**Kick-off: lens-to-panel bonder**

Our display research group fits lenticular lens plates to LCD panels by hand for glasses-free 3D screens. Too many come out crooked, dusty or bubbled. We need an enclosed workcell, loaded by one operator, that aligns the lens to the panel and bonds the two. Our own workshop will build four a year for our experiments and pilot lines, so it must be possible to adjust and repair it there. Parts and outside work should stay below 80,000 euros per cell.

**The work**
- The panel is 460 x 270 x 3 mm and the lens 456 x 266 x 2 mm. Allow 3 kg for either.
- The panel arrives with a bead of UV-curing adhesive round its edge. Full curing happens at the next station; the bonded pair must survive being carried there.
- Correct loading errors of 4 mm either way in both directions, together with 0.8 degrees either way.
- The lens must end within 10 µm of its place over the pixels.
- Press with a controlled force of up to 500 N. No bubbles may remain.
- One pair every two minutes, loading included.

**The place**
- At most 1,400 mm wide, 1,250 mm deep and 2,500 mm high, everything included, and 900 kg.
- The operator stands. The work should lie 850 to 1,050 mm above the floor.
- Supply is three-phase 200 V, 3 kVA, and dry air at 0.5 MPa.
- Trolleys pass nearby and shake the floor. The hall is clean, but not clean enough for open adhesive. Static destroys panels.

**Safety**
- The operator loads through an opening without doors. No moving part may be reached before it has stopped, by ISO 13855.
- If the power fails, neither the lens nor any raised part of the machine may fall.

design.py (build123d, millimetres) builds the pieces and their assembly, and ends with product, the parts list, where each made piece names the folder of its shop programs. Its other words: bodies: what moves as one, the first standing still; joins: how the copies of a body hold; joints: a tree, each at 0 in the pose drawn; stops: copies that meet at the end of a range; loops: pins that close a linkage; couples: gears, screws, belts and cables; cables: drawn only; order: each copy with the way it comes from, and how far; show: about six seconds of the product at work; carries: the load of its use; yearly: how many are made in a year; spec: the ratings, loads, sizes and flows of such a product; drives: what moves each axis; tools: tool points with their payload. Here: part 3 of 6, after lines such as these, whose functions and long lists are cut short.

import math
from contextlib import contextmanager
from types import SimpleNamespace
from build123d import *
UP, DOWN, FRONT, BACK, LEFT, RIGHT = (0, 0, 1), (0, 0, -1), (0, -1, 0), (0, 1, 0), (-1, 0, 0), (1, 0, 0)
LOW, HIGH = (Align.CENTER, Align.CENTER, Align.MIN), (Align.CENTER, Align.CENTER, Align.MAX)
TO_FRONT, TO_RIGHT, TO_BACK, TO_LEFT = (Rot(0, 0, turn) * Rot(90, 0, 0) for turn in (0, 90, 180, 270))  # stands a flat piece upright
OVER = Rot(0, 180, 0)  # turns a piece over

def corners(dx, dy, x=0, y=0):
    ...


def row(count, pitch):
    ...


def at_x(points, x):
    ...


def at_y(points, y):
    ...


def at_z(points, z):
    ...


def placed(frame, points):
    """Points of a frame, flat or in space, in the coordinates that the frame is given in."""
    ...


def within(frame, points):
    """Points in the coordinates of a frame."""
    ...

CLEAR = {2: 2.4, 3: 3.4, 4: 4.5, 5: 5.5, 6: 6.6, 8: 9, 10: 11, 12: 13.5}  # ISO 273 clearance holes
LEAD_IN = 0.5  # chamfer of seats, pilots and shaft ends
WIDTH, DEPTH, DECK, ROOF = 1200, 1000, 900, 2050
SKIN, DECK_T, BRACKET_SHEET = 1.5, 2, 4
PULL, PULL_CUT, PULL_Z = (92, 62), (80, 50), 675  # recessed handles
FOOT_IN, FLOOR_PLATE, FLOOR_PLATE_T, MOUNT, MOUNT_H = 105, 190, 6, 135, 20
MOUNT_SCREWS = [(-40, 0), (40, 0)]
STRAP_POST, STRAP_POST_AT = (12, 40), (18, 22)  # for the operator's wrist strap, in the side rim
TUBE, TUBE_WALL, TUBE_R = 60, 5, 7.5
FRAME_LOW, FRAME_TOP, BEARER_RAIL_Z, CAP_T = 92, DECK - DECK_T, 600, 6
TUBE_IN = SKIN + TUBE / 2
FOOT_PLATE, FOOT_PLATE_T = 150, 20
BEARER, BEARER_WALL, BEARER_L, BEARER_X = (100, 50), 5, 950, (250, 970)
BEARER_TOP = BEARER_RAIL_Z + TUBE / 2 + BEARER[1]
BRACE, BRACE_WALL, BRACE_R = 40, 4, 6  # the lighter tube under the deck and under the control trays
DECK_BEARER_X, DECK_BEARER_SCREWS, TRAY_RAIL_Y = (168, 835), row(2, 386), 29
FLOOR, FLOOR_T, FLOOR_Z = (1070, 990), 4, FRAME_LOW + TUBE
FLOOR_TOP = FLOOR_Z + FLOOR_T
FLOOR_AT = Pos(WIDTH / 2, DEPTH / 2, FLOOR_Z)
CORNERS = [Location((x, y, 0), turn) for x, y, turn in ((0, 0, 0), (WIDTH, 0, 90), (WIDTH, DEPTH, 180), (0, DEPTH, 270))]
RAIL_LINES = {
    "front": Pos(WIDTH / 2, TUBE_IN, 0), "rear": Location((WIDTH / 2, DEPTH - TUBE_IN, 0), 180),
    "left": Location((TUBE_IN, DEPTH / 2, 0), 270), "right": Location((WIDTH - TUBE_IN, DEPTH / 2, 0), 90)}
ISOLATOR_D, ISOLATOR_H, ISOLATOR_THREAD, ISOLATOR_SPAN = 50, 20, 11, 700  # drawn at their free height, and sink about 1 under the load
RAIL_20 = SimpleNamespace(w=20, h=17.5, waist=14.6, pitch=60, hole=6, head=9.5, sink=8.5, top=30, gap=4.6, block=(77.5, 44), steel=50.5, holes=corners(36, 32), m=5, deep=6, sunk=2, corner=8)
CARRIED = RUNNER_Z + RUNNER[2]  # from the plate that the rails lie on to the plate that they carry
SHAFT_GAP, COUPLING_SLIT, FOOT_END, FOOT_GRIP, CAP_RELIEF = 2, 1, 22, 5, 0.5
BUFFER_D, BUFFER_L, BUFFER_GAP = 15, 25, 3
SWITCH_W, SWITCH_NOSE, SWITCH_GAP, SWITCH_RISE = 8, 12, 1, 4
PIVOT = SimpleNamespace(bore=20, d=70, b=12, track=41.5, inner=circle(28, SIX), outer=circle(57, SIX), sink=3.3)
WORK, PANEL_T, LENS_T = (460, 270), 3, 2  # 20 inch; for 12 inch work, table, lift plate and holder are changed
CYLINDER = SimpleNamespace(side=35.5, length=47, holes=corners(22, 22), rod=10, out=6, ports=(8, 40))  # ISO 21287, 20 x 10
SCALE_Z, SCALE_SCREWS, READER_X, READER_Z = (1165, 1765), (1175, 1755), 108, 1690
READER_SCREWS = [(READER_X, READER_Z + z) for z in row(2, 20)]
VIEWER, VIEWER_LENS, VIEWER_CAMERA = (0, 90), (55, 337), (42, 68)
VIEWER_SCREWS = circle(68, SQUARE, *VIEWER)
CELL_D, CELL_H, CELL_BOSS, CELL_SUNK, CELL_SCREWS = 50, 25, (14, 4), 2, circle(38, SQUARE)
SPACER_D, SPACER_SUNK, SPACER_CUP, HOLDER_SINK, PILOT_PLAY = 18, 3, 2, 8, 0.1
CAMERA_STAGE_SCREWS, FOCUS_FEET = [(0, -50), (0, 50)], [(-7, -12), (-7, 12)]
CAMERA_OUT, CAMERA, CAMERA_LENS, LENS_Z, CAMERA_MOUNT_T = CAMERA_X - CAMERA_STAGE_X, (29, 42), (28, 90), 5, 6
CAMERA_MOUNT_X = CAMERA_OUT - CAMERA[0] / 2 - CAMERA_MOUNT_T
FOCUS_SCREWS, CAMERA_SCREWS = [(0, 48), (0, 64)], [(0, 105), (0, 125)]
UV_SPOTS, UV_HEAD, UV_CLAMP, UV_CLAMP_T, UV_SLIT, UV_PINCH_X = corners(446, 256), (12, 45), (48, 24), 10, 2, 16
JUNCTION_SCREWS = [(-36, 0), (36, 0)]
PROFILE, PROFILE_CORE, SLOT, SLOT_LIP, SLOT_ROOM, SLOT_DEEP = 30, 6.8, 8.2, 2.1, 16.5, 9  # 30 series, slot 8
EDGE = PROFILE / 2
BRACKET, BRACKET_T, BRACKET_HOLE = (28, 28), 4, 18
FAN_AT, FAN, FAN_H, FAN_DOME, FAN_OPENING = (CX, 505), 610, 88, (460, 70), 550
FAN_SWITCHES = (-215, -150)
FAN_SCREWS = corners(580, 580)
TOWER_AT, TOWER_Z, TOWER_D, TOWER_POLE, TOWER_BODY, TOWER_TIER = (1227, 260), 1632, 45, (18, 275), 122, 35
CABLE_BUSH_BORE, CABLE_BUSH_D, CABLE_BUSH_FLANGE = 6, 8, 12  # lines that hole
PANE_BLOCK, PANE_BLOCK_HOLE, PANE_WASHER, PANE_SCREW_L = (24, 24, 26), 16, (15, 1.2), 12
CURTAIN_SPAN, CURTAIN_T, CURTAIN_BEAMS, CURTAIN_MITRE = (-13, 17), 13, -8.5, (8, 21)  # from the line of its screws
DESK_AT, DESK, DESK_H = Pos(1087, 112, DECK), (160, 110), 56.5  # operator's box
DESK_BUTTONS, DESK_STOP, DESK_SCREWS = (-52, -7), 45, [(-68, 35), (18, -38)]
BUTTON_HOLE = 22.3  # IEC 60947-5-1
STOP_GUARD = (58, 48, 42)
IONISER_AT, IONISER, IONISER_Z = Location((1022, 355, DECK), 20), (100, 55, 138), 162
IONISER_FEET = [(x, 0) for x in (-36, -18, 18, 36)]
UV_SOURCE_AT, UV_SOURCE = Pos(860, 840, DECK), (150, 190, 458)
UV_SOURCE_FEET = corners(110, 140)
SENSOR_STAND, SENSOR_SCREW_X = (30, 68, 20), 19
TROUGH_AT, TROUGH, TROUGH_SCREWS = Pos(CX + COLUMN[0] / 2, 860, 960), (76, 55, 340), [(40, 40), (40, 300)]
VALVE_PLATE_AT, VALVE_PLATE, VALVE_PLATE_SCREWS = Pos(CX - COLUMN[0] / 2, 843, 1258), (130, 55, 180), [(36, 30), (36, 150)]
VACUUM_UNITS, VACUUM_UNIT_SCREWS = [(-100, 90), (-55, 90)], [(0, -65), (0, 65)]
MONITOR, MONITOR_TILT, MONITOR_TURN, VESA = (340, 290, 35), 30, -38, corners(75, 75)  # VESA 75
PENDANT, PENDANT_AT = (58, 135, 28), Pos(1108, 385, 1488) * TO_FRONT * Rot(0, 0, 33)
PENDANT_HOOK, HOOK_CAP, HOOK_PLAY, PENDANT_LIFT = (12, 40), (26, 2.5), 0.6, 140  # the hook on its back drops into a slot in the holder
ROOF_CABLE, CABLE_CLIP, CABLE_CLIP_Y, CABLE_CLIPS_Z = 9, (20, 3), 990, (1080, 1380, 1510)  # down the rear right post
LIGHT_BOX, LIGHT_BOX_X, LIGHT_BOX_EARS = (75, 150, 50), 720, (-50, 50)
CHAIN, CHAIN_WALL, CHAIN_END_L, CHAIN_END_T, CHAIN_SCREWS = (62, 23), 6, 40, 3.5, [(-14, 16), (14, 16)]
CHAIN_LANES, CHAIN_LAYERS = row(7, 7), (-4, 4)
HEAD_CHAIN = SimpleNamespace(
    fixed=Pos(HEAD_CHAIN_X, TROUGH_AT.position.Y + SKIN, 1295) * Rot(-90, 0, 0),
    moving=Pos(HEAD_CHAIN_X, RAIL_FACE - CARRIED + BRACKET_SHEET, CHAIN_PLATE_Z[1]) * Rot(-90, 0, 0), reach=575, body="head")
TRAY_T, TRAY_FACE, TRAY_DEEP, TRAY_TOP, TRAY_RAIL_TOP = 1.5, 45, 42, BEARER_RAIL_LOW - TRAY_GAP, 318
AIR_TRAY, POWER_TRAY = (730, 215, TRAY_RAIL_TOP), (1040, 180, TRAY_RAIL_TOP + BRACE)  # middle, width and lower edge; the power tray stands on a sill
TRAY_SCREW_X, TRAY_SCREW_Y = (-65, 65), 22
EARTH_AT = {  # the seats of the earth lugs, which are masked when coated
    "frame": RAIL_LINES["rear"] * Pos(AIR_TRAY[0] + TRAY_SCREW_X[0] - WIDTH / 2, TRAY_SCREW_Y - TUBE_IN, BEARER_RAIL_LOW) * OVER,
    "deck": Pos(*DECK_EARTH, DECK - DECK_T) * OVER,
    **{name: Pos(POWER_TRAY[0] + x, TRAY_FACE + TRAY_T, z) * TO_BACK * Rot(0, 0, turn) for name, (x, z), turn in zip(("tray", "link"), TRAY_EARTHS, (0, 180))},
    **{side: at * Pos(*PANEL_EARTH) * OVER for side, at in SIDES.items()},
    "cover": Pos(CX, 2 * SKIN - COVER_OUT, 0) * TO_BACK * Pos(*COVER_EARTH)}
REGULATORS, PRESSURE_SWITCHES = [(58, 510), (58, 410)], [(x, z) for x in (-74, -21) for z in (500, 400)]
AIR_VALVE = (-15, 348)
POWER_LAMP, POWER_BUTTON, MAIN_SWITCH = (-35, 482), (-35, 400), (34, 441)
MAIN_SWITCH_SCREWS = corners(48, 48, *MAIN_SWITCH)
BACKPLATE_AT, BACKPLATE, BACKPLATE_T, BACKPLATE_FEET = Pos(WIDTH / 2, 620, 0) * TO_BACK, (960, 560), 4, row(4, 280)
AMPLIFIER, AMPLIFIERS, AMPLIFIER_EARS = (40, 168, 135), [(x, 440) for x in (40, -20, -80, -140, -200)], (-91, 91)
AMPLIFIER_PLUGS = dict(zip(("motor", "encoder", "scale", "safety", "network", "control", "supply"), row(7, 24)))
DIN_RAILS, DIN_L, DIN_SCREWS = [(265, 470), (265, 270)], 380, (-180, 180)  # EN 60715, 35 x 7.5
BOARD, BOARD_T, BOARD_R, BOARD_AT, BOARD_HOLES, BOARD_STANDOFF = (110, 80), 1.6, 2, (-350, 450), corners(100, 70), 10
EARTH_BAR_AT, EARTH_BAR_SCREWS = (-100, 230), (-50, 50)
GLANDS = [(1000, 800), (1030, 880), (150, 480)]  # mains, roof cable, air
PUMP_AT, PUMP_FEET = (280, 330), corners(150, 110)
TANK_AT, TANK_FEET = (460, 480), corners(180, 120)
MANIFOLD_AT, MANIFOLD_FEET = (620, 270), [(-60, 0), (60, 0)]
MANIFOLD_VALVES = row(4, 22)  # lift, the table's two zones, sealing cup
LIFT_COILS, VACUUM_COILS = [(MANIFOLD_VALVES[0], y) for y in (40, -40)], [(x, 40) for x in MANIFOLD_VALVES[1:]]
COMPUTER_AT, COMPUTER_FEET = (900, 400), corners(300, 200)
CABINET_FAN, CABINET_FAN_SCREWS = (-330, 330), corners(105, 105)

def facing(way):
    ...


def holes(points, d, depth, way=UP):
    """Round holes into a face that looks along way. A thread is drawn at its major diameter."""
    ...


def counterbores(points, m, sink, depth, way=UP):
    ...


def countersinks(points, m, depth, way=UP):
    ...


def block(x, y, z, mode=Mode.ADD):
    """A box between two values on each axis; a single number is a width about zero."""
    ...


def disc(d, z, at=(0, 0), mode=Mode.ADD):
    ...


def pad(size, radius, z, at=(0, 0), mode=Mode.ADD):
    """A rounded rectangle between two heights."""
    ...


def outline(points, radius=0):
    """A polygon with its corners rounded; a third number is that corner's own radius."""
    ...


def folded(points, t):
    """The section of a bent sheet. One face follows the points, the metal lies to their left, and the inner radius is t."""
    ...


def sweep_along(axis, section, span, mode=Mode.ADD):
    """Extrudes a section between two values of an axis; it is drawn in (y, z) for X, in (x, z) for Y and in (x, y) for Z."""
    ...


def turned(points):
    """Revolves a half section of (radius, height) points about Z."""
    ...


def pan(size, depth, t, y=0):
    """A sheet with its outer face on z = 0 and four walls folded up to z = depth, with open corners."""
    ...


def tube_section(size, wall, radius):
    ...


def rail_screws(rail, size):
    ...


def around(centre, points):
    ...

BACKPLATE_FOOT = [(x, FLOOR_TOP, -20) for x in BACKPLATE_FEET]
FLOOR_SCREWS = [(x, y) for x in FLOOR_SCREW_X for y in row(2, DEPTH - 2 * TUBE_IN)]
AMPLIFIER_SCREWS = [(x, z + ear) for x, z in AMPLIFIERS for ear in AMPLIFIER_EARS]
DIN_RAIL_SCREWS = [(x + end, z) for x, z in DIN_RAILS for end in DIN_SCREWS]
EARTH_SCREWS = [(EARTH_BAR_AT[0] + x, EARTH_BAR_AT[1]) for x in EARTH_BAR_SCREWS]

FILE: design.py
def make_cable_trough():
    width, deep, height = TROUGH
    with BuildPart() as trough:
        sweep_along("Z", folded([(0, deep), (0, 0), (width, 0), (width, 25)], SKIN), (0, height))
        holes(at_x(TROUGH_SCREWS, SKIN), CLEAR[5], SKIN, RIGHT)
        holes(within(TROUGH_AT, placed(HEAD_CHAIN.fixed, CHAIN_SCREWS)), CLEAR[5], SKIN, BACK)
    return trough.part


def make_valve_plate():
    (width, deep, height), t = VALVE_PLATE, BRACKET_SHEET
    with BuildPart() as plate:
        sweep_along("Z", folded([(-width, 0), (0, 0), (0, deep)], t), (0, height))
        holes(at_x(VALVE_PLATE_SCREWS, 0), CLEAR[5], t, RIGHT)
        holes(at_y([p for at in VACUUM_UNITS for p in around(at, VACUUM_UNIT_SCREWS)], 0), 4, t, FRONT)
    return plate.part


def make_operator_box():
    with BuildPart() as box:
        pan(DESK, -DESK_H, SKIN)
        holes([(x, 0, 0) for x in (*DESK_BUTTONS, DESK_STOP)], BUTTON_HOLE, SKIN)
        holes(at_z(DESK_SCREWS, 0), CLEAR[4], SKIN)
    return box.part


def make_stop_guard():
    width, deep, height = STOP_GUARD
    with BuildPart() as shroud:
        sweep_along("Y", folded([(-width / 2, height), (-width / 2, 0), (width / 2, 0), (width / 2, height)], SKIN), (-deep / 2, deep / 2))
        holes([(0, 0, SKIN)], BUTTON_HOLE, SKIN)
    return shroud.part


def make_ioniser_leg():
    t = BRACKET_SHEET
    half, top = IONISER[0] / 2 + t, IONISER_Z + 12
    with BuildPart() as leg:
        sweep_along("Y", folded([(8, 0), (half, 0), (half, top)], t), (-22, 22))
        holes(at_z(IONISER_FEET[2:], t), 4, t)
        holes([(half, 0, IONISER_Z)], CLEAR[5], t, RIGHT)
    return leg.part


def make_sensor_stand():
    (foot, height, width), t = SENSOR_STAND, BRACKET_SHEET
    with BuildPart() as stand:
        sweep_along("Y", folded([(-foot, height - t), (0, height - t), (0, 0), (foot, 0)], t), (-width / 2, width / 2))
        holes([(SENSOR_SCREW_X, 0, t)], CLEAR[5], t)
        holes([(-SENSOR_SCREW_X, 0, height)], 4, t)
    return stand.part


def make_interface_board():
    with BuildPart() as board:
        pad(BOARD, BOARD_R, (0, BOARD_T))
        holes(at_z(BOARD_HOLES, BOARD_T), 3.2, BOARD_T)
    return board.part


# ---------------------------------------------------------------- standard fasteners


def shank(d, length):
    c = min(0.12 * d, 0.6)
    return [(0, -length), (d / 2 - c, -length), (d / 2, c - length)]


def hex_socket(across, top, depth):
    with BuildSketch(Plane.XY.offset(top)) as socket:
        RegularPolygon(across / 2, 6, major_radius=False)
    extrude(socket.sketch, -depth, mode=Mode.SUBTRACT)


def hexagon(across, z):
    with BuildSketch(Plane.XY.offset(min(z))) as flats:
        RegularPolygon(across / 2, 6, major_radius=False)
    extrude(flats.sketch, abs(z[1] - z[0]))


def make_screw(d, length):  # ISO 4762
    head, key = {2: (3.8, 1.5), 3: (5.5, 2.5), 4: (7, 3), 5: (8.5, 4), 6: (10, 5), 8: (13, 6), 10: (16, 8), 12: (18, 10)}[d]
    with BuildPart() as screw:
        turned([*shank(d, length), (d / 2, 0), (head / 2, 0), (head / 2, 0.9 * d), (head / 2 - 0.1 * d, d), (0, d)])
        hex_socket(key, d, 0.55 * d)
    return screw.part


def make_button_screw(d, length):  # ISO 7380
    head, height, key = {3: (5.7, 1.65, 2), 4: (7.6, 2.2, 2.5), 5: (9.5, 2.75, 3), 6: (10.5, 3.3, 4)}[d]
    with BuildPart() as screw:
        turned([*shank(d, length), (d / 2, 0), (head / 2, 0), (head / 2, 0.15 * height), (0.4 * head, 0.6 * height), (0.62 * key, height), (0, height)])
        hex_socket(key, height, 0.6 * height)
    return screw.part


def make_sunk_screw(d, length):  # ISO 10642
    with BuildPart() as screw:
        turned([*shank(d, length), (d / 2, -0.62 * d), (1.12 * d, 0), (0, 0)])
        hex_socket({5: 3, 6: 4, 8: 5}[d], 0, 0.4 * d)
    return screw.part


def make_nut(d, across, height):  # ISO 4032 and ISO 4035
    with BuildPart() as nut:
        hexagon(across, (0, height))
        holes([(0, 0, height)], d, height)
    return nut.part


def make_nylon_nut(d, across, height, collar):  # ISO 7040
    with BuildPart() as nut:
        hexagon(across, (0, height))
        disc(1.5 * d, (height, height + collar))
        holes([(0, 0, height + collar)], d, height + collar)
    return nut.part


def make_dowel(d, length):  # ISO 2338
    c = 0.1 * d
    with BuildPart() as pin:
        turned([(0, 0), (d / 2 - c, 0), (d / 2, c), (d / 2, length - c), (d / 2 - c, length), (0, length)])
    return pin.part


def make_stud(d, length):  # self-clinching; its ribbed head is pressed flush into the sheet, which flows into the groove behind it
    ribs = d / 2 + 0.04
    with BuildPart() as pin:
        turned([(0, 0), (ribs, 0), (ribs, SKIN), (d / 2, SKIN), (d / 2, length - 0.6), (d / 2 - 0.6, length), (0, length)])
    return pin.part


def make_tube_plug():
    ribs = BRACE - 2 * BRACE_WALL + 0.06
    with BuildPart() as plug:
        pad((BRACE, BRACE), BRACE_R, (0, 3))
        pad((ribs, ribs), BRACE_R - BRACE_WALL, (-12, 0))
        pad((ribs - 6, ribs - 6), 1, (-12, 0), mode=Mode.SUBTRACT)
    return plug.part


def make_hammer_nut():
    """Drawn turned tight, with the groove along X and its shoulders on z = 0."""
    with BuildPart() as nut:
        sweep_along("X", outline([(-8, 0), (-8, -2.4), (-5.8, -4.2), (5.8, -4.2), (8, -2.4), (8, 0)]), (-3.9, 3.9))
        sweep_along("Z", outline([(-3.9, -8, 3.5), (3.9, -8), (3.9, 8, 3.5), (-3.9, 8)]), (-4.2, 0), Mode.INTERSECT)
        sweep_along("Z", outline([(-3.9, -3.9, 3.5), (3.9, -3.9), (3.9, 3.9, 3.5), (-3.9, 3.9)]), (0, 1.6))
        holes([(0, 0, 1.6)], 5, 5.8)
    return nut.part


def make_corner_bracket():
    leg, width = BRACKET
    with BuildPart() as bracket:
        sweep_along("Y", outline([(0, 0), (leg, 0), (leg, BRACKET_T), (BRACKET_T, leg), (0, leg)]), (-width / 2, width / 2))
        block((BRACKET_T, leg), width - 6, (BRACKET_T, leg), Mode.SUBTRACT)
        holes([(BRACKET_HOLE, 0, BRACKET_T)], CLEAR[5], BRACKET_T)
        holes([(BRACKET_T, 0, BRACKET_HOLE)], CLEAR[5], BRACKET_T, RIGHT)
    return bracket.part


def make_pane_block():
    """Stands on z = 0 with two tongues in the slot, which runs along X."""
    length, width, height = PANE_BLOCK
    with BuildPart() as fixing:
        pad((length, width), 2, (0, height), (0, EDGE - width / 2))
        for end in (-1, 1):
            block((end * 9, end * length / 2), SLOT - 0.4, (-1.5, 0))
        counterbores([(0, 0, height)], 5, height - BRACKET_T, height)
        holes([(0, EDGE, PANE_BLOCK_HOLE)], 5, 8, BACK)
    return fixing.part


def make_pane_screw():  # its washer bears on z = 0
    d, t = PANE_WASHER
    with BuildPart() as screw:
        add(Pos(0, 0, t) * make_button_screw(5, PANE_SCREW_L))
        disc(d, (0, t))
    return screw.part


def make_ring(bore, d, z):
    with BuildPart() as ring:
        disc(d, z)
        disc(bore, z, mode=Mode.SUBTRACT)
    return ring.part


# ---------------------------------------------------------------- bought guides and drives


def rail_section(rail, play=0):
    w, n, h = rail.w / 2 + play, rail.waist / 2 + play, rail.h
    half = [(w, -play), (w, h * 0.45), (n, h * 0.58), (n, h * 0.68), (w, h * 0.8), (w, h * 0.95 + play), (w - h * 0.05, h + play)]
    return outline(half + [(-y, z) for y, z in half[::-1]])


def make_rail(rail, size):
    with BuildPart() as bar:
        sweep_along("X", rail_section(rail), (-size[0] / 2, size[0] / 2))
        holes(at_z(rail_screws(rail, size), rail.h), rail.hole, rail.h)
        holes(at_z(rail_screws(rail, size), rail.h), rail.head, rail.sink)
    return bar.part


def make_guide_block(rail):
    length, width = rail.block
    with BuildPart() as carriage:
        block(rail.steel, width, (rail.gap, rail.top))
        block(length, width - 1, (rail.gap, rail.top - 1))  # end caps with their wipers
        sweep_along("X", rail_section(rail, 0.15), (-length / 2, length / 2), Mode.SUBTRACT)
        holes(at_z(rail.holes, rail.top), rail.m, rail.deep)
    return carriage.part


def make_ball_screw(drive):
    journal, journal_l, _, _, end, end_l = drive.end
    r, c, top = drive.d / 2, LEAD_IN, drive.thread
    tail = [(0, top)]
    if drive.tail:
        d, _, width, _, groove = drive.tail
        tail = [(d / 2, top), (d / 2, top + width), (groove / 2, top + width), (groove / 2, top + width + 1.1), (d / 2, top + width + 1.1), (d / 2, top + width + 3), (d / 2 - c, top + width + 3.5), (0, top + width + 3.5)]
    with BuildPart() as screw:
        turned([*shank(end, journal_l + end_l), (end / 2, -journal_l), (journal / 2, -journal_l), (journal / 2, 0), (r - c / 2, 0), (r, c / 2), (r, top - c), (r - c, top), *tail])
    return screw.part


def make_ball_nut(drive):
    (body, length), (d, flats, t) = drive.nut, drive.flange
    with BuildPart() as nut:
        disc(d, (-t, 0))
        block(d, flats, (-t, 0), Mode.INTERSECT)
        disc(body - 0.02, (0, length - t))
        chamfer(nut.edges().sort_by(Axis.Z)[-1], 0.8)
        holes(at_z(drive.nut_holes, 0), CLEAR[drive.nut_m], t)
        disc(drive.d + 0.4, (-t, length), mode=Mode.SUBTRACT)
    return nut.part


def make_pair_inner(drive):
    return make_ring(drive.end[0], drive.pair[2], (-drive.pair[1], 0))


def make_pair_outer(drive):
    outside, width, inner, _ = drive.pair
    r, c = inner / 2 + 0.1, 0.3
    with BuildPart() as ring:  # the balls and seals are drawn with the outer ring
        turned([(r, c - width), (r + 1.5, c - width), (r + 1.5, -width), (outside / 2 - c, -width), (outside / 2, c - width), (outside / 2, -c), (outside / 2 - c, 0), (r + 1.5, 0), (r + 1.5, -c), (r, -c)])
    return ring.part


def make_tail_inner(drive):
    return make_ring(drive.tail[0], drive.tail[3], (0, drive.tail[2]))


def make_tail_outer(drive):
    return make_ring(drive.tail[3] + 0.1, drive.tail[1], (0, drive.tail[2]))


def make_circlip(drive):  # DIN 471
    with BuildPart() as clip:
        add(make_ring(drive.tail[4], drive.tail[0] + 4, (0, 1)))
        block((0, drive.tail[0]), 2, (0, 1), Mode.SUBTRACT)
    return clip.part


def make_lock_nut(drive):
    height = drive.end[2] - 3
    with BuildPart() as nut:
        add(make_ring(drive.end[0], drive.lock_nut, (-height, 0)))
        with PolarLocations(drive.lock_nut / 2, 4):  # for a pin spanner
            Box(2, drive.lock_nut / 7, height, align=HIGH, mode=Mode.SUBTRACT)
    return nut.part


def clamp_screws(drive):
    """(x, z) of the screw in each hub of the coupling."""
    split, reach = -drive.end[1] - drive.end[5] - SHAFT_GAP / 2, drive.coupling[1] / 2 + 1
    return [(drive.clamp[2], split + reach), (drive.clamp[2], split - reach - 1)]


def make_coupling(drive):
    """Two slit clamping hubs and a disc pack."""
    d, grip = drive.coupling
    top, split = -drive.end[1] - 1, -drive.end[1] - drive.end[5] - SHAFT_GAP / 2
    low = split - SHAFT_GAP / 2 - grip
    with BuildPart() as coupling:
        disc(d, (low, top))
        for z in (split - 2, split + 1):
            add(make_ring(d - 4, d + 2, (z, z + 1)), mode=Mode.SUBTRACT)
        disc(drive.end[4], (split, top), mode=Mode.SUBTRACT)
        disc(drive.motor.shaft, (low, split), mode=Mode.SUBTRACT)
        for z in ((low, split - 1), (split + 1, top)):
            block((0, d), COUPLING_SLIT, z, Mode.SUBTRACT)
        m, _, _, seat_y = drive.clamp
        counterbores(at_y(clamp_screws(drive), d / 2), m, d / 2 - seat_y, d / 2, BACK)
        holes(at_y(clamp_screws(drive), 0), m, d / 2, BACK)
    return coupling.part


def motor_plugs(drive):
    """Mouths of the power and the encoder plug, which look along -X."""
    return [(-drive.motor.size / 2 - 10, 0, 14 - drive.motor_l + z) for z in (28, 0)]


def make_motor(drive):
    m, length = drive.motor, drive.motor_l
    with BuildPart() as case:
        pad((m.size, m.size), 3, (-length + 28, 0))
        pad((m.size - 3, m.size - 3), 8, (-length, -length + 28))  # encoder cover
        holes(at_z(m.holes, -length), 2 * m.m + 1, length - m.t, DOWN)
        for x, y in m.holes:
            block((x, 2 * x), (y, 2 * y), (-length, -m.t), Mode.SUBTRACT)
        holes(at_z(m.holes, 0), CLEAR[m.m], m.t)
        disc(m.pilot - 0.02, (0, 3))
        holes([(0, 0, 3)], m.shaft + 0.2, 45)
        for x, _, z in motor_plugs(drive):
            block((x, -m.shaft), 14, (z - 8, z + 8))
    return case.part


def make_motor_shaft(drive):
    with BuildPart() as shaft:
        disc(drive.motor.shaft, (-41.9, drive.motor.shaft_l))
        chamfer(shaft.edges().sort_by(Axis.Z)[-1], LEAD_IN)
    return shaft.part


def make_buffer():
    with BuildPart() as bumper:
        disc(BUFFER_D, (0, BUFFER_L))
        fillet(bumper.edges().sort_by(Axis.Z)[-1], 2)
        disc(4, (-8, 0))
    return bumper.part


def make_pivot_outer():
    p, v, mid = PIVOT.track / 2 + 0.25, 3.4, PIVOT.b / 2
    with BuildPart() as ring:
        turned([(p, 0), (PIVOT.d / 2 - 0.6, 0), (PIVOT.d / 2, 0.6), (PIVOT.d / 2, PIVOT.b), (p, PIVOT.b), (p, mid + v), (p + v, mid), (p, mid - v)])
        counterbores(at_z(PIVOT.outer, PIVOT.b), 3, PIVOT.sink, PIVOT.b)
    return ring.part


def make_pivot_inner():
    p, v, mid = PIVOT.track / 2, 3.4, PIVOT.b / 2
    with BuildPart() as ring:  # the crossed rollers are drawn as one ridge
        turned([(PIVOT.bore / 2, 0), (p - 0.25, 0), (p - 0.25, mid - v), (p, mid - v), (p + v, mid), (p, mid + v), (p - 0.25, mid + v), (p - 0.25, PIVOT.b), (PIVOT.bore / 2, PIVOT.b)])
        holes(at_z(PIVOT.inner, PIVOT.b), 3, PIVOT.b)
    return ring.part


def make_lift_cylinder():
    c = CYLINDER
    with BuildPart() as body:
        pad((c.side, c.side), 3.5, (-c.length, 0))
        holes(at_z(c.holes, 0), 5, 10)
        holes([(0, -c.side / 2, -z) for z in c.ports], 5, 4.5, FRONT)
        holes([(0, 0, 0)], c.rod + 0.2, 35)
        for side in (-1, 1):  # grooves for the two reed switches
            block((side * (c.side / 2 - 4), side * c.side), 5.2, (-35, -12), Mode.SUBTRACT)
    return body.part


def make_lift_rod():
    with BuildPart() as rod:
        disc(CYLINDER.rod, (-34.5, CYLINDER.out))
        holes([(0, 0, CYLINDER.out)], 6, 12)
    return rod.part


def make_reed_switch():
    with BuildPart() as switch:
        block((CYLINDER.side / 2 - 4, CYLINDER.side / 2), 5.2, (-35, -12))
    return switch.part


def make_guide_bush():
    with BuildPart() as bush:
        turned([(4, -9), (4.7, -9), (5, -8.5), (5, 0), (7.5, 0), (7.5, 1), (4, 1)])
    return bush.part


ELBOW_MOUTH = (21, 0, 13)


def make_elbow():
    with BuildPart() as fitting:
        disc(5, (-4, 0))
        hexagon(8, (0, 4))
        disc(7, (4, ELBOW_MOUTH[2]))
        with Locations(Pos(-5, 0, ELBOW_MOUTH[2]) * facing(RIGHT)):
            Cylinder(6.4, 26, align=LOW)
        holes([ELBOW_MOUTH], 6, 17, RIGHT)
        holes([ELBOW_MOUTH], 4, 23.5, RIGHT)
        holes([(0, 0, -4)], 2.5, 17, DOWN)
    return fitting.part


def make_throttle_elbow():
    with BuildPart() as fitting:
        add(make_elbow())
        disc(6, (ELBOW_MOUTH[2] + 5, ELBOW_MOUTH[2] + 14))  # needle screw
    return fitting.part


def make_limit_switch():
    with BuildPart() as switch:
        block((-SWITCH_W, SWITCH_NOSE + SWITCH_W / 2), SWITCH_W, (0, SWITCH_W))
        holes([(0, 0, SWITCH_W)], CLEAR[3], SWITCH_W)
    return switch.part


def make_linear_scale():
    with BuildPart() as scale_bar:
        block(16, (0, SCALE_Z[1] - SCALE_Z[0]), (0, 6))
        counterbores([(0, z - SCALE_Z[0], 6) for z in SCALE_SCREWS], 3, 3.2, 6)
    return scale_bar.part


def make_scale_reader():
    x, z = READER_X, READER_Z
    with BuildPart() as reader:
        block((x - 5, x + 11), (z - 22, z + 22), (2, CARRIED))
        block((x - 1.5, x + 11), (z - 22, z + 22), (-18, 2))
        holes(at_z(READER_SCREWS, CARRIED), 4, 10)
    return reader.part


def make_load_cell():
    r, boss, low, c = (CELL_D - PILOT_PLAY) / 2, (CELL_BOSS[0] - PILOT_PLAY) / 2, CELL_BOSS[1] - CELL_H, LEAD_IN
    with BuildPart() as cell:
        turned([(0, -CELL_H), (boss - c, -CELL_H), (boss, c - CELL_H), (boss, low), (r, low), (r, -c), (r - c, 0), (0, 0)])
        holes(at_z(CELL_SCREWS, 0), 4, 10)
        holes([(0, 0, -CELL_H)], 6, 13, DOWN)
    return cell.part


def make_chain_end():
    (width, height), t = CHAIN, CHAIN_END_T
    with BuildPart() as end:
        block(width, (0, CHAIN_END_L), (0, height))
        block(width - 2 * CHAIN_WALL, (0, CHAIN_END_L), (t, height), Mode.SUBTRACT)
        for x in row(len(CHAIN_LANES) + 1, CHAIN_LANES[1] - CHAIN_LANES[0])[1:-1]:  # the comb, to which each lead is tied
            block((x - 1.5, x + 1.5), (CHAIN_END_L - 12, CHAIN_END_L), (0, t), Mode.SUBTRACT)
        countersinks(at_z(CHAIN_SCREWS, t), 5, t)
    return end.part


def make_junction_box():
    with BuildPart() as box:
        pad((84, 40), 4, (0, 4))
        pad((60, 40), 4, (0, 28))
        holes(at_z(JUNCTION_SCREWS, 4), CLEAR[4], 4)
    return box.part


# ---------------------------------------------------------------- bought optics


def dovetail(play=0):
    return outline([(-7 - play, 0), (7 + play, 0), (10 + play, 6 + play), (-10 - play, 6 + play)])


def make_camera_slideway():
    with BuildPart() as way:
        block(30, 170, (0, 6))
        sweep_along("Y", Pos(0, 6) * dovetail(), (-85, 85))
        counterbores(at_z(CAMERA_STAGE_SCREWS, 12), 4, 6, 12)
    return way.part


def make_camera_slider():
    with BuildPart() as slider:
        block(30, 40, (6.1, 22))
        sweep_along("Y", Pos(0, 6) * dovetail(0.05), (-20, 20), Mode.SUBTRACT)
        with Locations(Pos(-15, 0, 14) * facing(LEFT)):  # clamp knob
            Cylinder(6, 10, align=LOW)
        holes(at_z(FOCUS_FEET, 22), 4, 7)
    return slider.part


def make_focus_stand():
    with BuildPart() as stand:
        block(30, 36, (22, 28))
        block((0, 9), 30, (22, 82))
        sweep_along("Z", Pos(9, 0) * Rot(0, 0, -90) * dovetail(), (30, 82))
        holes(at_z(FOCUS_FEET, 28), CLEAR[4], 6)
    return stand.part


def make_focus_slider():
    with BuildPart() as slider:
        block((9.1, CAMERA_MOUNT_X), 30, (40, 72))
        sweep_along("Z", Pos(9, 0) * Rot(0, 0, -90) * dovetail(0.05), (40, 72), Mode.SUBTRACT)
        with Locations(Pos(20, 15, 56) * facing(BACK)):  # clamp knob
            Cylinder(5, 8, align=LOW)
        holes(at_x(FOCUS_SCREWS, CAMERA_MOUNT_X), 3, 7, RIGHT)
    return slider.part


def make_camera_lens():  # C-mount
    d, length = CAMERA_LENS
    with BuildPart() as lens:
        disc(d - 4, (0, length))
        disc(d, (0, 25))
        disc(d, (55, length))
        disc(25.4, (length, length + 4))
        holes([(0, 0, 0)], 20, 2, DOWN)
    return lens.part


def make_camera():
    side, length = CAMERA
    with BuildPart() as body:
        pad((side, side), 1.5, (0, length))
        holes([(0, 0, 0)], 25.4, 5, DOWN)
        holes([(-side / 2, y, z - LENS_Z - CAMERA_LENS[1]) for y, z in CAMERA_SCREWS], 3, 5, LEFT)
        disc(10, (length, length + 4))
    return body.part


def make_viewing_lens():
    d, length = VIEWER_LENS
    with BuildPart() as lens:
        turned([(18, 0), (40, 0), (40, 8), (d / 2, 8), (d / 2, 200), (d / 2 + 3, 200), (d / 2 + 3, 245), (d / 2, 245), (d / 2, length), (12.7, length), (12.7, length + 4), (0, length + 4), (0, 4), (18, 4)])
        holes(at_z(around((-VIEWER[0], -VIEWER[1]), VIEWER_SCREWS), 8), CLEAR[4], 8)
    return lens.part


def make_viewing_camera():
    d, length = VIEWER_CAMERA
    with BuildPart() as body:
        disc(d, (0, length))
        fillet(body.edges().sort_by(Axis.Z)[-1], 3)
        holes([(0, 0, 0)], 25.4, 5, DOWN)
    return body.part


def make_uv_head():
    with BuildPart() as head:
        disc(UV_HEAD[0], (0, UV_HEAD[1]))
        chamfer(head.edges().filter_by(GeomType.CIRCLE), LEAD_IN)
    return head.part


def make_glass(t, inset=0):  # the work
    with BuildPart() as glass:
        block(WORK[0] - 2 * inset, WORK[1] - 2 * inset, (0, t))
    return glass.part


# ---------------------------------------------------------------- bought fittings of cabinet and enclosure


def make_levelling_mount():
    with BuildPart() as mount:
        pad((MOUNT, MOUNT), 20, (0, MOUNT_H))
        fillet(mount.edges().group_by(Axis.Z)[-1], 3)
        disc(44, (MOUNT_H, MOUNT_H + 6))
        hexagon(24, (MOUNT_H + 6, MOUNT_H + 16))
        disc(20, (MOUNT_H, 115))
        holes(at_z(MOUNT_SCREWS, 0), 6, 12, DOWN)
    return mount.part


def make_isolator():
    with BuildPart() as mount:
        disc(ISOLATOR_D, (0, ISOLATOR_H))
        disc(10, (-28, 0))
        holes([(0, 0, ISOLATOR_H)], 10, ISOLATOR_THREAD)
    return mount.part


def snap_barbs(x, width, t):
    """Two barbs that catch behind a panel of thickness t, on walls x from the middle."""
    for side in (-1, 1):
        sweep_along("Y", outline([(side * (x - 0.5), -t), (side * (x + 0.7), -t), (side * (x - 0.5), -t - 6)]), (-width / 2, width / 2))


def make_panel_pull():
    w, h = PULL_CUT[0] - 0.4, PULL_CUT[1] - 0.4
    with BuildPart() as pull:
        pad(PULL, 3, (0, 2))
        pad((w, h), 3, (-16, 0))
        snap_barbs(w / 2, 20, SKIN)
        pad((w - 3, h - 3), 2, (-14.5, 2), mode=Mode.SUBTRACT)
        block(w - 3, (h / 2 - 16, h / 2), (-1, 2))  # finger ledge
    return pull.part


def make_fan_filter_unit():
    d, rise = FAN_DOME
    with BuildPart() as unit:
        pad((FAN, FAN), 6, (0, FAN_H))
        revolve(Plane.XZ * outline([(0, FAN_H), (d / 2, FAN_H), (d / 2, FAN_H + rise, 30), (0, FAN_H + rise)]), Axis.Z)
        for ring_d in range(120, 360, 60):  # inlet grille
            add(make_ring(ring_d, ring_d + 36, (FAN_H + rise - 8, FAN_H + rise)), mode=Mode.SUBTRACT)
        block((275, 350), (-255, -105), (FAN_H - 40, FAN_H + 36))  # switch box
        for y in FAN_SWITCHES:
            block((344, 350), (y - 18, y + 18), (FAN_H + 2, FAN_H + 26), Mode.SUBTRACT)
        block(FAN_OPENING - 20, FAN_OPENING - 20, (0, 5), Mode.SUBTRACT)  # face of the HEPA filter
        holes(at_z(FAN_SCREWS, 0), 5, 12, DOWN)
    return unit.part


def make_fan_switch():
    with BuildPart() as switch:
        block((0, 8), 35, 23)
    return switch.part


def make_tower_pole():
    d, length = TOWER_POLE
    with BuildPart() as pole:
        disc(d, (-32, length))
        hexagon(27, (0, 8))
    return pole.part


def make_tower_body():
    r = TOWER_D / 2
    with BuildPart() as body:
        turned([(0, 0), (14, 0), (14, 12), (r, 18), (r, TOWER_BODY), (0, TOWER_BODY)])
    return body.part


def make_tower_lamp(height=TOWER_TIER):
    with BuildPart() as lamp:
        disc(TOWER_D, (0, height))
        chamfer(lamp.edges().filter_by(GeomType.CIRCLE), 1)
    return lamp.part


def make_monitor():
    w, h, t = MONITOR
    with BuildPart() as case:
        pad((w, h), 6, (12, t))
        pad((w - 90, h - 90), 10, (0, 12))
        block(w - 36, h - 50, (t - 3, t), Mode.SUBTRACT)
        holes(at_z(VESA, 0), 4, 9, DOWN)
    return case.part


def make_monitor_screen():
    with BuildPart() as screen:
        block(MONITOR[0] - 36, MONITOR[1] - 50, (MONITOR[2] - 3, MONITOR[2] - 1))
    return screen.part


def make_pendant():
    with BuildPart() as case:
        pad(PENDANT[:2], 14, (0, PENDANT[2]))
        fillet(case.edges().group_by(Axis.Z)[-1], 4)
        with Locations((0, -20, PENDANT[2])):
            with GridLocations(14, 14, 3, 4):
                Box(10, 9, 1, align=LOW)
        block((PENDANT[0] / 2, PENDANT[0] / 2 + 2), 50, (6, 20))  # enabling switch
        disc(12, (PENDANT[2], PENDANT[2] + 2), (0, 20))  # key switch for teaching
        neck = -BRACKET_SHEET - HOOK_PLAY
        pad(PENDANT_HOOK, 3, (neck, 0))
        pad((HOOK_CAP[0], PENDANT_HOOK[1]), 6, (neck - HOOK_CAP[1], neck))
    return case.part


def make_pendant_stop():
    with BuildPart() as button:
        disc(22, (0, 10))
        fillet(button.edges().sort_by(Axis.Z)[-1], 3)
    return button.part


def make_lighting_controller():
    with BuildPart() as case:
        pad(LIGHT_BOX[:2], 3, (0, LIGHT_BOX[2]))
        block(2 * LIGHT_BOX_EARS[1] + 20, 24, (0, 3))
        block((-28, -14), (15, 60), (LIGHT_BOX[2] - 3, LIGHT_BOX[2]), Mode.SUBTRACT)
        holes([(x, 0, 3) for x in LIGHT_BOX_EARS], CLEAR[5], 3)
    return case.part


def make_light_curtain(bar):
    end, (outer, inner) = bar.length / 2, CURTAIN_SPAN
    with BuildPart() as case:
        half = [(end, outer), (end, inner - CURTAIN_MITRE[1]), (end - CURTAIN_MITRE[0], inner)]
        extrude(outline(half + [(-x, y) for x, y in half[::-1]]), CURTAIN_T)
        block(bar.length - 4, (CURTAIN_BEAMS - 2, CURTAIN_BEAMS + 2), (CURTAIN_T - 0.5, CURTAIN_T), Mode.SUBTRACT)
        counterbores(at_z(bar.screws, CURTAIN_T), 5, CURTAIN_T - 3, CURTAIN_T)
    return case.part


def make_cable_clip():
    (side, t), r = CABLE_CLIP, ROOF_CABLE / 2
    with BuildPart() as clip:
        pad((side, side), 2, (0, t))
        with Locations(Pos(0, 0, t + r) * facing(BACK)):  # its tie
            Cylinder(r + 1.2, 5)
            Cylinder(r, side, mode=Mode.SUBTRACT)
    return clip.part


def make_ioniser():
    w, deep, h = IONISER
    with BuildPart() as case:
        face = [(-w / 2, -h / 2, 18), (w / 2, -h / 2, 18), (w / 2, h / 2), (-w / 2, h / 2)]
        extrude(outline(face, 6), deep / 2, both=True)
        pad((78, 78), 20, (deep / 2 - 6, deep / 2), (0, -8), Mode.SUBTRACT)
        block(w - 16, (42, 52), (deep / 2 - 2, deep / 2), Mode.SUBTRACT)
        for x in row(2, w - 36):  # a window at each end of the band
            pad((18, 14), 2, (deep / 2 - 6, deep / 2), (x, 47), Mode.SUBTRACT)
        for way in (LEFT, RIGHT):
            holes([(way[0] * w / 2, 0, 0)], 5, 10, way)
    return case.part


def make_ioniser_grille():
    with BuildPart() as grille:
        for side in (77.6, 56, 34):
            sweep_along("Z", tube_section((side, side), 6, side / 4 + 0.5), (0, 5))
        block(72, 3, (0, 4))
        block(3, 72, (0, 4))
    return grille.part


def make_uv_source():
    with BuildPart() as case:
        pad(UV_SOURCE[:2], 5, (0, UV_SOURCE[2]))
        with Locations((UV_SOURCE[0] / 2, 0, 100)):  # vents
            with Locations(*[(0, 0, z) for z in row(8, 14)]):
                Box(4, 120, 6, mode=Mode.SUBTRACT)
        holes(at_z(UV_SOURCE_FEET, 0), 4, 9, DOWN)
    return case.part


def make_work_sensor():
    with BuildPart() as sensor:
        block((-28, 24), 16, (0, 12))
        counterbores([(0, 0, 12)], 4, 5, 12)
    return sensor.part


def make_strap_post():
    r, length = STRAP_POST[0] / 2, STRAP_POST[1]
    with BuildPart() as post:
        turned([*shank(5, 10), (2.5, 0), (r, 0), (r, 8), (r - 2, 8), (r - 2, length - 16), (r, length - 16), (r, length, 1), (0, length)])
        holes([(0, 0, length)], 4, 20)  # for a 4 mm banana plug
    return post.part


def make_vacuum_unit():
    with BuildPart() as unit:
        block(30, 145, (0, 5))
        block(30, 110, (0, 34))
        for y in (-35, 0, 35):
            disc(14, (34, 44), (0, y))
        holes(at_z(VACUUM_UNIT_SCREWS, 5), CLEAR[4], 5)
    return unit.part


def make_button_bezel():
    with BuildPart() as bezel:
        turned([(0, -14), (11, -14), (11, 0), (14.75, 0), (14.75, 10), (13.75, 11), (11.3, 11), (11.3, 5), (0, 5)])
    return bezel.part


def make_button_cap():
    with BuildPart() as cap:
        disc(22.5, (5, 18))
        fillet(cap.edges().sort_by(Axis.Z)[-1], 2)
    return cap.part


def make_stop_mushroom():
    with BuildPart() as head:
        turned([(0, 5), (11.25, 5), (11.25, 20), (15, 20), (15, 34), (11, 39), (0, 39)])
    return head.part


def make_contact_block():  # with its fixing ring
    with BuildPart() as contacts:
        disc(29, (-16, 0))
        block(28, 38, (-44, -16))
        holes([(0, 0, 0)], 22, 15)
    return contacts.part


def make_box_spacer():
    with BuildPart() as spacer:
        hexagon(7, (0, DESK_H - SKIN))
        holes([(0, 0, DESK_H - SKIN)], 4, 10)
        holes([(0, 0, 0)], 4, 10, DOWN)
    return spacer.part


def make_main_switch():
    with BuildPart() as switch:
        pad((58, 58), 4, (-48, 0))
        disc(8, (0, TRAY_T))
        holes(at_z(corners(48, 48), 0), 4, 9)
    return switch.part


def make_main_switch_plate():
    with BuildPart() as plate:
        pad((64, 64), 4, (0, 6))
        holes(at_z(corners(48, 48), 6), CLEAR[4], 6)
    return plate.part


def make_main_switch_knob():
    with BuildPart() as knob:
        disc(38, (6, 12))
        pad((12, 44), 4, (6, 30))
    return knob.part


def make_regulator():
    with BuildPart() as body:
        pad((50, 50), 6, (-62, 0))
        disc(30, (0, 12))
    return body.part


def make_regulator_knob():  # with its panel nut
    with BuildPart() as knob:
        turned([(15, 0), (20, 0), (20, 8), (24, 8), (23, 36), (20, 39), (0, 39), (0, 12), (15, 12)])
        with PolarLocations(24.5, 12):
            Cylinder(2, 39, align=LOW, mode=Mode.SUBTRACT)
    return knob.part


def make_pressure_switch():
    with BuildPart() as switch:
        pad((35, 35), 2, (0, 6))
        pad((30.6, 30.6), 1, (-28, 0))
        snap_barbs(15.3, 12, TRAY_T)
        block(20, (-4, 10), (5, 6), Mode.SUBTRACT)
    return switch.part


def make_pressure_display():
    with BuildPart() as display:
        block(20, (-4, 10), (5, 6))
    return display.part


def make_air_valve():
    with BuildPart() as valve:
        pad((44, 32), 4, (-45, 0))
        disc(22, (0, 9))
    return valve.part


def make_air_valve_handle():
    with BuildPart() as handle:
        disc(30, (0, 12))
        pad((52, 12), 4, (10, 24))
        holes([(0, 0, 0)], 22, 9, DOWN)
    return handle.part


# ---------------------------------------------------------------- bought electrics and pneumatics

DIN_UNITS = {  # rail, place along it, and width, height and depth
    "PLC": (0, -70, (150, 90, 85)), "Analogue module": (0, -157, (24, 90, 85)), "Safety relay": (0, 35, (45, 100, 110)), "Terminal row": (0, 115, (100, 50, 45)),
    "Breaker": (1, -110, (54, 85, 75)), "Contactor": (1, -45, (45, 70, 80)), "Second contactor": (1, 5, (45, 70, 80)), "Power supply": (1, 85, (63, 125, 115)),
    "Fuse row": (1, 147, (50, 80, 60))}


def make_amplifier():
    w, h, deep = AMPLIFIER
    with BuildPart() as amplifier:
        block(w, h, (0, deep))
        block(w - 16, h + 28, (0, 3))
        for y in AMPLIFIER_PLUGS.values():
            block(18, (y - 10, y + 10), (deep, deep + 12))
        for z in range(15, 85, 12):  # heat sink
            block((w / 2 - 8, w / 2), h, (z, z + 7), Mode.SUBTRACT)
        holes([(0, y, 3) for y in AMPLIFIER_EARS], CLEAR[4], 3)
    return amplifier.part


def make_din_rail():
    half = [(13.5, 0), (13.5, 6.5), (17.5, 6.5), (17.5, 7.5), (12.5, 7.5), (12.5, 1)]
    with BuildPart() as rail:
        sweep_along("X", outline(half + [(-y, z) for y, z in half[::-1]]), (-DIN_L / 2, DIN_L / 2))
        holes([(x, 0, 1) for x in DIN_SCREWS], CLEAR[4], 1)
    return rail.part


def make_din_unit(name):
    w, h, deep = DIN_UNITS[name][2]
    with BuildPart() as unit:
        block(w, h, (4, deep - 14))
        block(w, 0.5 * h, (4, deep))
        hook = [(18, 4), (16.8, 6.5), (17.5, 6.5), (17.5, 7.5)]  # snaps over the EN 60715 rail
        sweep_along("X", outline(hook + [(-y, z) for y, z in hook[::-1]]), (-w / 2, w / 2), Mode.SUBTRACT)
        holes([(x, y, deep - 14) for x in row(int(w // 12), 11) for y in row(2, 0.75 * h)], 6, 4)  # terminals
    return unit.part


def make_earth_bar():
    with BuildPart() as bar:
        block(116, 12, (0, 8))
        holes([(x, 0, 8) for x in EARTH_BAR_SCREWS], CLEAR[4], 8)
    return bar.part


def make_earth_lug():
    with BuildPart() as lug:
        disc(10, (0, 1))
        block(5, (0, 10), (0, 1))
        block(5, (8, 18), (0, 5))
        holes([(0, 0, 1)], 5.3, 1)
    return lug.part


def make_gland():
    with BuildPart() as gland:
        disc(25, (-10, 30))
        hexagon(30, (0, 7))
        hexagon(30, (12, 24))
        disc(15, (-10, 30), mode=Mode.SUBTRACT)
    return gland.part


def make_cable_bush():
    inner, r, flange = CABLE_BUSH_BORE / 2, CABLE_BUSH_D / 2, CABLE_BUSH_FLANGE / 2
    with BuildPart() as bush:
        turned([(inner, -PROFILE), (r - 0.3, -PROFILE), (r, 0.5 - PROFILE), (r, 0), (flange, 0), (flange, 1.5), (inner, 1.5, 0.8)])
    return bush.part


def make_grommet(hole, bore):
    """Its coned lip is pushed through the sheet."""
    r, inner, outer = hole / 2, bore / 2, hole - bore / 2
    with BuildPart() as grommet:
        turned([(inner, -DECK_T - 3), (r - 0.5, -DECK_T - 3), (r + 1.2, -DECK_T - 0.5), (r + 1.2, -DECK_T), (r, -DECK_T), (r, 0), (outer, 0, 0.8), (outer, 2, 0.8), (inner, 2)])
    return grommet.part


def feet(points, size):
    """A mounting plate 3 thick with holes for M4."""
    pad(size, 5, (0, 3))
    holes(at_z(points, 3), CLEAR[4], 3)

def make_vacuum_pump():
    with BuildPart() as pump:
        feet(PUMP_FEET, (170, 130))
        for x, y in corners(90, 50):  # rubber mounts
            disc(22, (3, 30), (x, y))
        with Locations(Pos(0, 0, 65) * facing(RIGHT)):
            Cylinder(45, 120)
        block((-60, 0), 80, (60, 150))
    return pump.part


def make_vacuum_tank():
    with BuildPart() as tank:
        feet(TANK_FEET, (200, 140))
        for x in (-60, 60):
            block((x - 3, x + 3), 70, (0, 40))
        revolve(Pos(0, 0, 58) * outline([(-130, 0), (130, 0), (130, 48, 25), (-130, 48, 25)]), Axis((0, 0, 58), RIGHT))
    return tank.part


def make_valve_manifold():
    with BuildPart() as manifold:
        feet(MANIFOLD_FEET, (140, 70))
        block(96, 70, (0, 24))
        for x in MANIFOLD_VALVES:
            block((x - 9, x + 9), 60, (24, 56))
        for x, y in LIFT_COILS + VACUUM_COILS:
            block((x - 7, x + 7), (y - 12, y + 12), (26, 56))
    return manifold.part


def make_vision_computer():
    with BuildPart() as computer:
        feet(COMPUTER_FEET, (324, 260))
        pad((276, 260), 4, (0, 110))
        for x in row(12, 20):  # fins
            block((x - 5, x + 5), 260, (98, 110), Mode.SUBTRACT)
    return computer.part


def make_cabinet_fan():
    with BuildPart() as fan:
        pad((120, 120), 6, (-25, 0))
        disc(114, (-25, 0), mode=Mode.SUBTRACT)
        disc(44, (-25, -2))
        block(116, 5, (-25, -22))
        block(5, 116, (-25, -22))
        with PolarLocations(0, 7):
            with Locations(Pos(36, 0, -11) * Rot(35, 0, 0)):
                Box(34, 24, 1.5)
        holes(at_z(CABINET_FAN_SCREWS, 0), 4, 12)
    return fan.part


# ---------------------------------------------------------------- where the copies stand, and the order in which they go in

PLACES, BODIES, JOINS, ORDER = {}, {"frame": []}, [], [[]]


def direction(frame, way):
    return tuple(round(v, 6) + 0.0 for v in (frame * Pos(*way)).position - frame.position)


def position(frame, point=(0, 0, 0)):
    return placed(frame, [point])[0]


def place(piece, at, body="frame"):
    PLACES.setdefault(piece, []).append(at)
    name = f"{piece}-{len(PLACES[piece])}"
    BODIES.setdefault(body, []).append(name)
    return name


def step(names, way, travel, **more):
    ORDER[-1].append({"put": names, "from": way, "travel": travel, **more})


def put(piece, at, way=UP, travel=40, body="frame"):
    """One copy, which comes in along way of its own frame."""
    name = place(piece, at, body)
    step([name], direction(at, way), travel)
    return name


def put_by(piece, at, *path):
    """One copy, which leaves its place by several straight moves."""
    name = place(piece, at)
    ORDER[-1].append({"put": [name], "path": path})
    return name


def put_at(piece, frame, points, way=UP, travel=40, body="frame"):
    """A copy at each point of a frame, with its z along way, which is also where it comes from."""
    names = [place(piece, frame * Pos(*p) * facing(way), body) for p in points]
    step(names, direction(frame, way), travel)
    return names


def put_unit(parts, at, way=UP, travel=40):
    """The parts of one bought unit, as (piece, body), in one frame and one step."""
    names = [place(piece, at, body) for piece, body in parts]
    step(names, direction(at, way), travel)
    return names


def screws(d, length, frame, points, way=UP, body="frame", kind="Screw"):
    """Screws in the drives and in what moves are set with medium threadlocker."""
    return put_at(f"{kind} M{d}x{length}", frame, points, way, length + 12, body)


def buttons(d, length, frame, points, way=UP, body="frame"):
    return screws(d, length, frame, points, way, body, "Button screw")


def join(kind, one, *others):
    JOINS.extend([one, other, kind] for other in others)


@contextmanager
def aside(group, way=UP, travel=40, path=None):
    """What is put inside is built on the bench, and then goes in as one."""
    ORDER.append([])
    yield
    steps = ORDER.pop()
    ORDER[0].append({"group": group, "steps": steps})
    ORDER[-1].append({"put": [f"@{group}"], **({"path": path} if path else {"from": way, "travel": travel})})


def on_slot(point, out, along):
    """A place on a profile's face, with z out of the face and x along the slot."""
    return Location(Plane(point, x_dir=along, z_dir=out))


def slots(frame, points, out, along):
    return [frame * on_slot(p, out, along) for p in points]


def hammer_nuts(seats):
    for at in seats:
        out = direction(at, UP)
        step([place("Hammer nut", at * Pos(0, 0, -SLOT_LIP))], out, 10, turn={"at": position(at), "axis": out, "angle": 90})


def slot_screws(seats, t):
    for at in seats:
        buttons(5, 10 if t <= 3 else 12, at, [(0, 0, t)])


@contextmanager
def on_profile(seats, t):
    """What is put inside, t thick, is screwed to hammer nuts in the slots."""
    hammer_nuts(seats)
    yield
    slot_screws(seats, t)


HERE = Location()


def build_frame():
    legs, feet = [], []
    for corner in CORNERS:
        feet.append(put("Foot plate", corner * Pos(0, 0, FRAME_LOW)))
        legs.append(put("Leg", corner * Pos(TUBE_IN, TUBE_IN, FRAME_LOW)))
        join("weld", legs[-1], feet[-1], put("Leg cap", corner * Pos(TUBE_IN, TUBE_IN, FRAME_TOP - CAP_T)))
    low, high, rails = FRAME_LOW + TUBE / 2, FRAME_TOP - TUBE / 2, {}
    for k, side in enumerate(("front", "right", "rear", "left")):
        levels = [("Side rail", low)] if k % 2 else [("Floor rail", low), ("Bearer rail", BEARER_RAIL_Z)]
        for piece, z in [*levels, (f"{side.capitalize()} deck rail", high)]:
            rail = put(piece, RAIL_LINES[side] * Pos(0, 0, z), FRONT, 160)
            join("weld", rail, legs[k], legs[(k + 1) % 4])
            rails.setdefault(piece, []).append(rail)
    join("weld", put("Side rail", Location((WIDTH / 2, DEPTH / 2, low), 90), DOWN, 70), *rails["Floor rail"])
    for x in BEARER_X:
        join("weld", put("Bearer", Location((x, DEPTH / 2, BEARER_TOP), 90) * OVER, RIGHT, DEPTH), *rails["Bearer rail"])
    for x in DECK_BEARER_X:
        join("weld", put("Deck bearer", Location((x, DEPTH / 2, FRAME_TOP - BRACE / 2), 90), UP, 60), *rails["Front deck rail"], *rails["Rear deck rail"])
    tray_rail = put("Tray rail", Pos(WIDTH / 2, TRAY_RAIL_Y, TRAY_RAIL_TOP - BRACE / 2), FRONT, 60)
    sill_at = Pos(POWER_TRAY[0], TRAY_RAIL_Y, TRAY_RAIL_TOP + BRACE / 2)
    sill = put("Tray sill", sill_at, FRONT, 60)
    join("weld", tray_rail, *legs[:2], sill)
    join("press", sill, *put_at("Tube plug", sill_at, [(-POWER_TRAY[1] / 2, 0, 0)], LEFT, 20))
    for k, corner in enumerate(CORNERS):
        at = corner * Pos(FOOT_IN, FOOT_IN)
        with aside(f"foot {k + 1}", DOWN, 60):
            put("Levelling mount", at * Pos(0, 0, FLOOR_PLATE_T))
            put("Floor plate", at, DOWN)
            screws(6, 16, at, at_z(MOUNT_SCREWS, 0), DOWN, kind="Sunk screw")
            put("Thin nut M20", at * Pos(0, 0, FRAME_LOW - FOOT_PLATE_T - 10), UP, 70)


def earth_lug(at, body="frame"):
    put("Earth lug", at, body=body)
    screws(5, 10, at, [(0, 0, 1)], body=body)


def lug_and_nut(at):
    put("Earth lug", at, UP, 15)
    put("Lock nut M5", at * Pos(0, 0, 1), UP, 15)


def earth_stud(at, t):
    """A screw through a sheet of thickness t, with the lug and a nut on the side that the frame's z points to."""
    buttons(5, 12, at, [(0, 0, -t)], DOWN)
    lug_and_nut(at)


def clinch_studs(sheet, length, frame, points):
    """Pressed in from outside before the sheet is coated; they stand along z, out of its inner face."""
    names = [place(f"Stud M5x{length}", frame * Pos(*p, -SKIN)) for p in points]
    step(names, direction(frame, DOWN), length + 5)
    join("press", sheet, *names)


def chain_end(name, at, body="frame"):
    put(f"{name} chain end", at, body=body)
    screws(5, 12, at, at_z(CHAIN_SCREWS, CHAIN_END_T), body=body, kind="Sunk screw")


def panel_button(at, cap, t):
    """A 22 mm control in a plate of thickness t, whose face is the frame's z = 0."""
    put_unit([(f"{cap} bezel", "frame"), (cap, "frame")], at)
    put(f"{cap} contacts", at * Pos(0, 0, -t), DOWN, 20)


def build_cabinet():
    put("Cabinet floor", FLOOR_AT, FRONT, DEPTH + 20)
    with aside("backplate", BACK, 450):
        plate = put("Backplate", BACKPLATE_AT)
        standoffs = put_at("Standoff", BACKPLATE_AT, at_z(around(BOARD_AT, BOARD_HOLES), -BACKPLATE_T))
        join("press", plate, *standoffs)
        board = BACKPLATE_AT * Pos(*BOARD_AT, BOARD_STANDOFF - BACKPLATE_T)
        put("Interface board", board)
        screws(3, 8, board, at_z(BOARD_HOLES, BOARD_T))
        for at in AMPLIFIERS:
            put("Servo amplifier", BACKPLATE_AT * Pos(*at))
        screws(4, 8, BACKPLATE_AT, at_z(AMPLIFIER_SCREWS, 3))
        put("Earth bar", BACKPLATE_AT * Pos(*EARTH_BAR_AT))
        screws(4, 12, BACKPLATE_AT, at_z(EARTH_SCREWS, 8))
        rails = [put("DIN rail", BACKPLATE_AT * Pos(*at)) for at in DIN_RAILS]
        screws(4, 6, BACKPLATE_AT, at_z(DIN_RAIL_SCREWS, 1))
        for name, (rail, x, _) in DIN_UNITS.items():
            join("snap", put(name, BACKPLATE_AT * Pos(*DIN_RAILS[rail]) * Pos(x, 0)), rails[rail])
    buttons(4, 8, BACKPLATE_AT * Pos(0, BACKPLATE_T, 0), BACKPLATE_FOOT, BACK)
    buttons(5, 10, FLOOR_AT, at_z(FLOOR_SCREWS, FLOOR_T))
    for at in GLANDS:
        put("Cable gland", Pos(*at, FLOOR_TOP))
        put("Gland nut", Pos(*at, FLOOR_Z) * OVER, UP, 80)
    for piece, at, fixings in (("Vacuum pump", PUMP_AT, PUMP_FEET), ("Vacuum tank", TANK_AT, TANK_FEET), ("Valve manifold", MANIFOLD_AT, MANIFOLD_FEET), ("Vision computer", COMPUTER_AT, COMPUTER_FEET)):
        put(piece, Pos(*at, FLOOR_TOP))
        screws(4, 8, Pos(*at, FLOOR_TOP), at_z(fixings, 3))


AIR_AT, POWER_AT = (Pos(x, TRAY_FACE, 0) * TO_FRONT for x, _, _ in (AIR_TRAY, POWER_TRAY))  # the faces of the two trays


def build_controls():
    trays = []
    for piece, face, low in (("Air tray", AIR_AT, AIR_TRAY[2]), ("Power tray", POWER_AT, POWER_TRAY[2])):
        trays.append(put(piece, face * Pos(0, 0, -TRAY_T), UP, 60))
        fixings = [(x, TRAY_FACE - TRAY_SCREW_Y) for x in TRAY_SCREW_X]
        buttons(5, 8, face, at_y(fixings, low + TRAY_T), BACK)
        step([place("Tray shim", Pos(*p)) for p in placed(face, at_y(fixings, TRAY_TOP))], FRONT, 60)
        buttons(5, 16, face, at_y(fixings, TRAY_TOP - TRAY_T), FRONT)
    for name in ("tray", "link"):
        earth_stud(EARTH_AT[name], TRAY_T)
    earth_lug(EARTH_AT["frame"])
    for piece, at in zip(("Vacuum regulator", "Air regulator"), REGULATORS):
        put(piece, AIR_AT * Pos(*at, -TRAY_T), DOWN, 60)
        put(f"{piece} knob", AIR_AT * Pos(*at, 0), UP, 60)
    for at in PRESSURE_SWITCHES:
        join("snap", put_unit([("Pressure switch", "frame"), ("Pressure display", "frame")], AIR_AT * Pos(*at), UP, 60)[0], trays[0])
    put("Air valve", AIR_AT * Pos(*AIR_VALVE, -TRAY_T), DOWN, 60)
    put("Air valve handle", AIR_AT * Pos(*AIR_VALVE, 0), UP, 60)
    panel_button(POWER_AT * Pos(*POWER_LAMP), "Amber lamp", TRAY_T)
    panel_button(POWER_AT * Pos(*POWER_BUTTON), "Green button", TRAY_T)
    switch = POWER_AT * Pos(*MAIN_SWITCH)
    put("Main switch", switch * Pos(0, 0, -TRAY_T), DOWN, 60)
    put_unit([("Main switch plate", "frame"), ("Main switch knob", "frame")], switch, UP, 60)
    buttons(4, 12, POWER_AT, at_z(MAIN_SWITCH_SCREWS, 6))


def guide(name, rail, size, at, blocks, fixed, moving):
    """A rail is screwed down in its groove, and its blocks are run on from the end."""
    put(f"{name} rail", at, body=fixed)
    screws(rail.m, 20 if rail is RAIL_20 else 12, at, at_z(rail_screws(rail, size), rail.h - rail.sink), body=fixed)
    for x in blocks:
        put(f"{name} block", at * Pos(x, 0), RIGHT, size[0] / 2 - x + rail.block[0], moving)


ROTORS = {}  # joint: (drive, frame, motor flange, fixed body, screw, nut, motor, shaft)
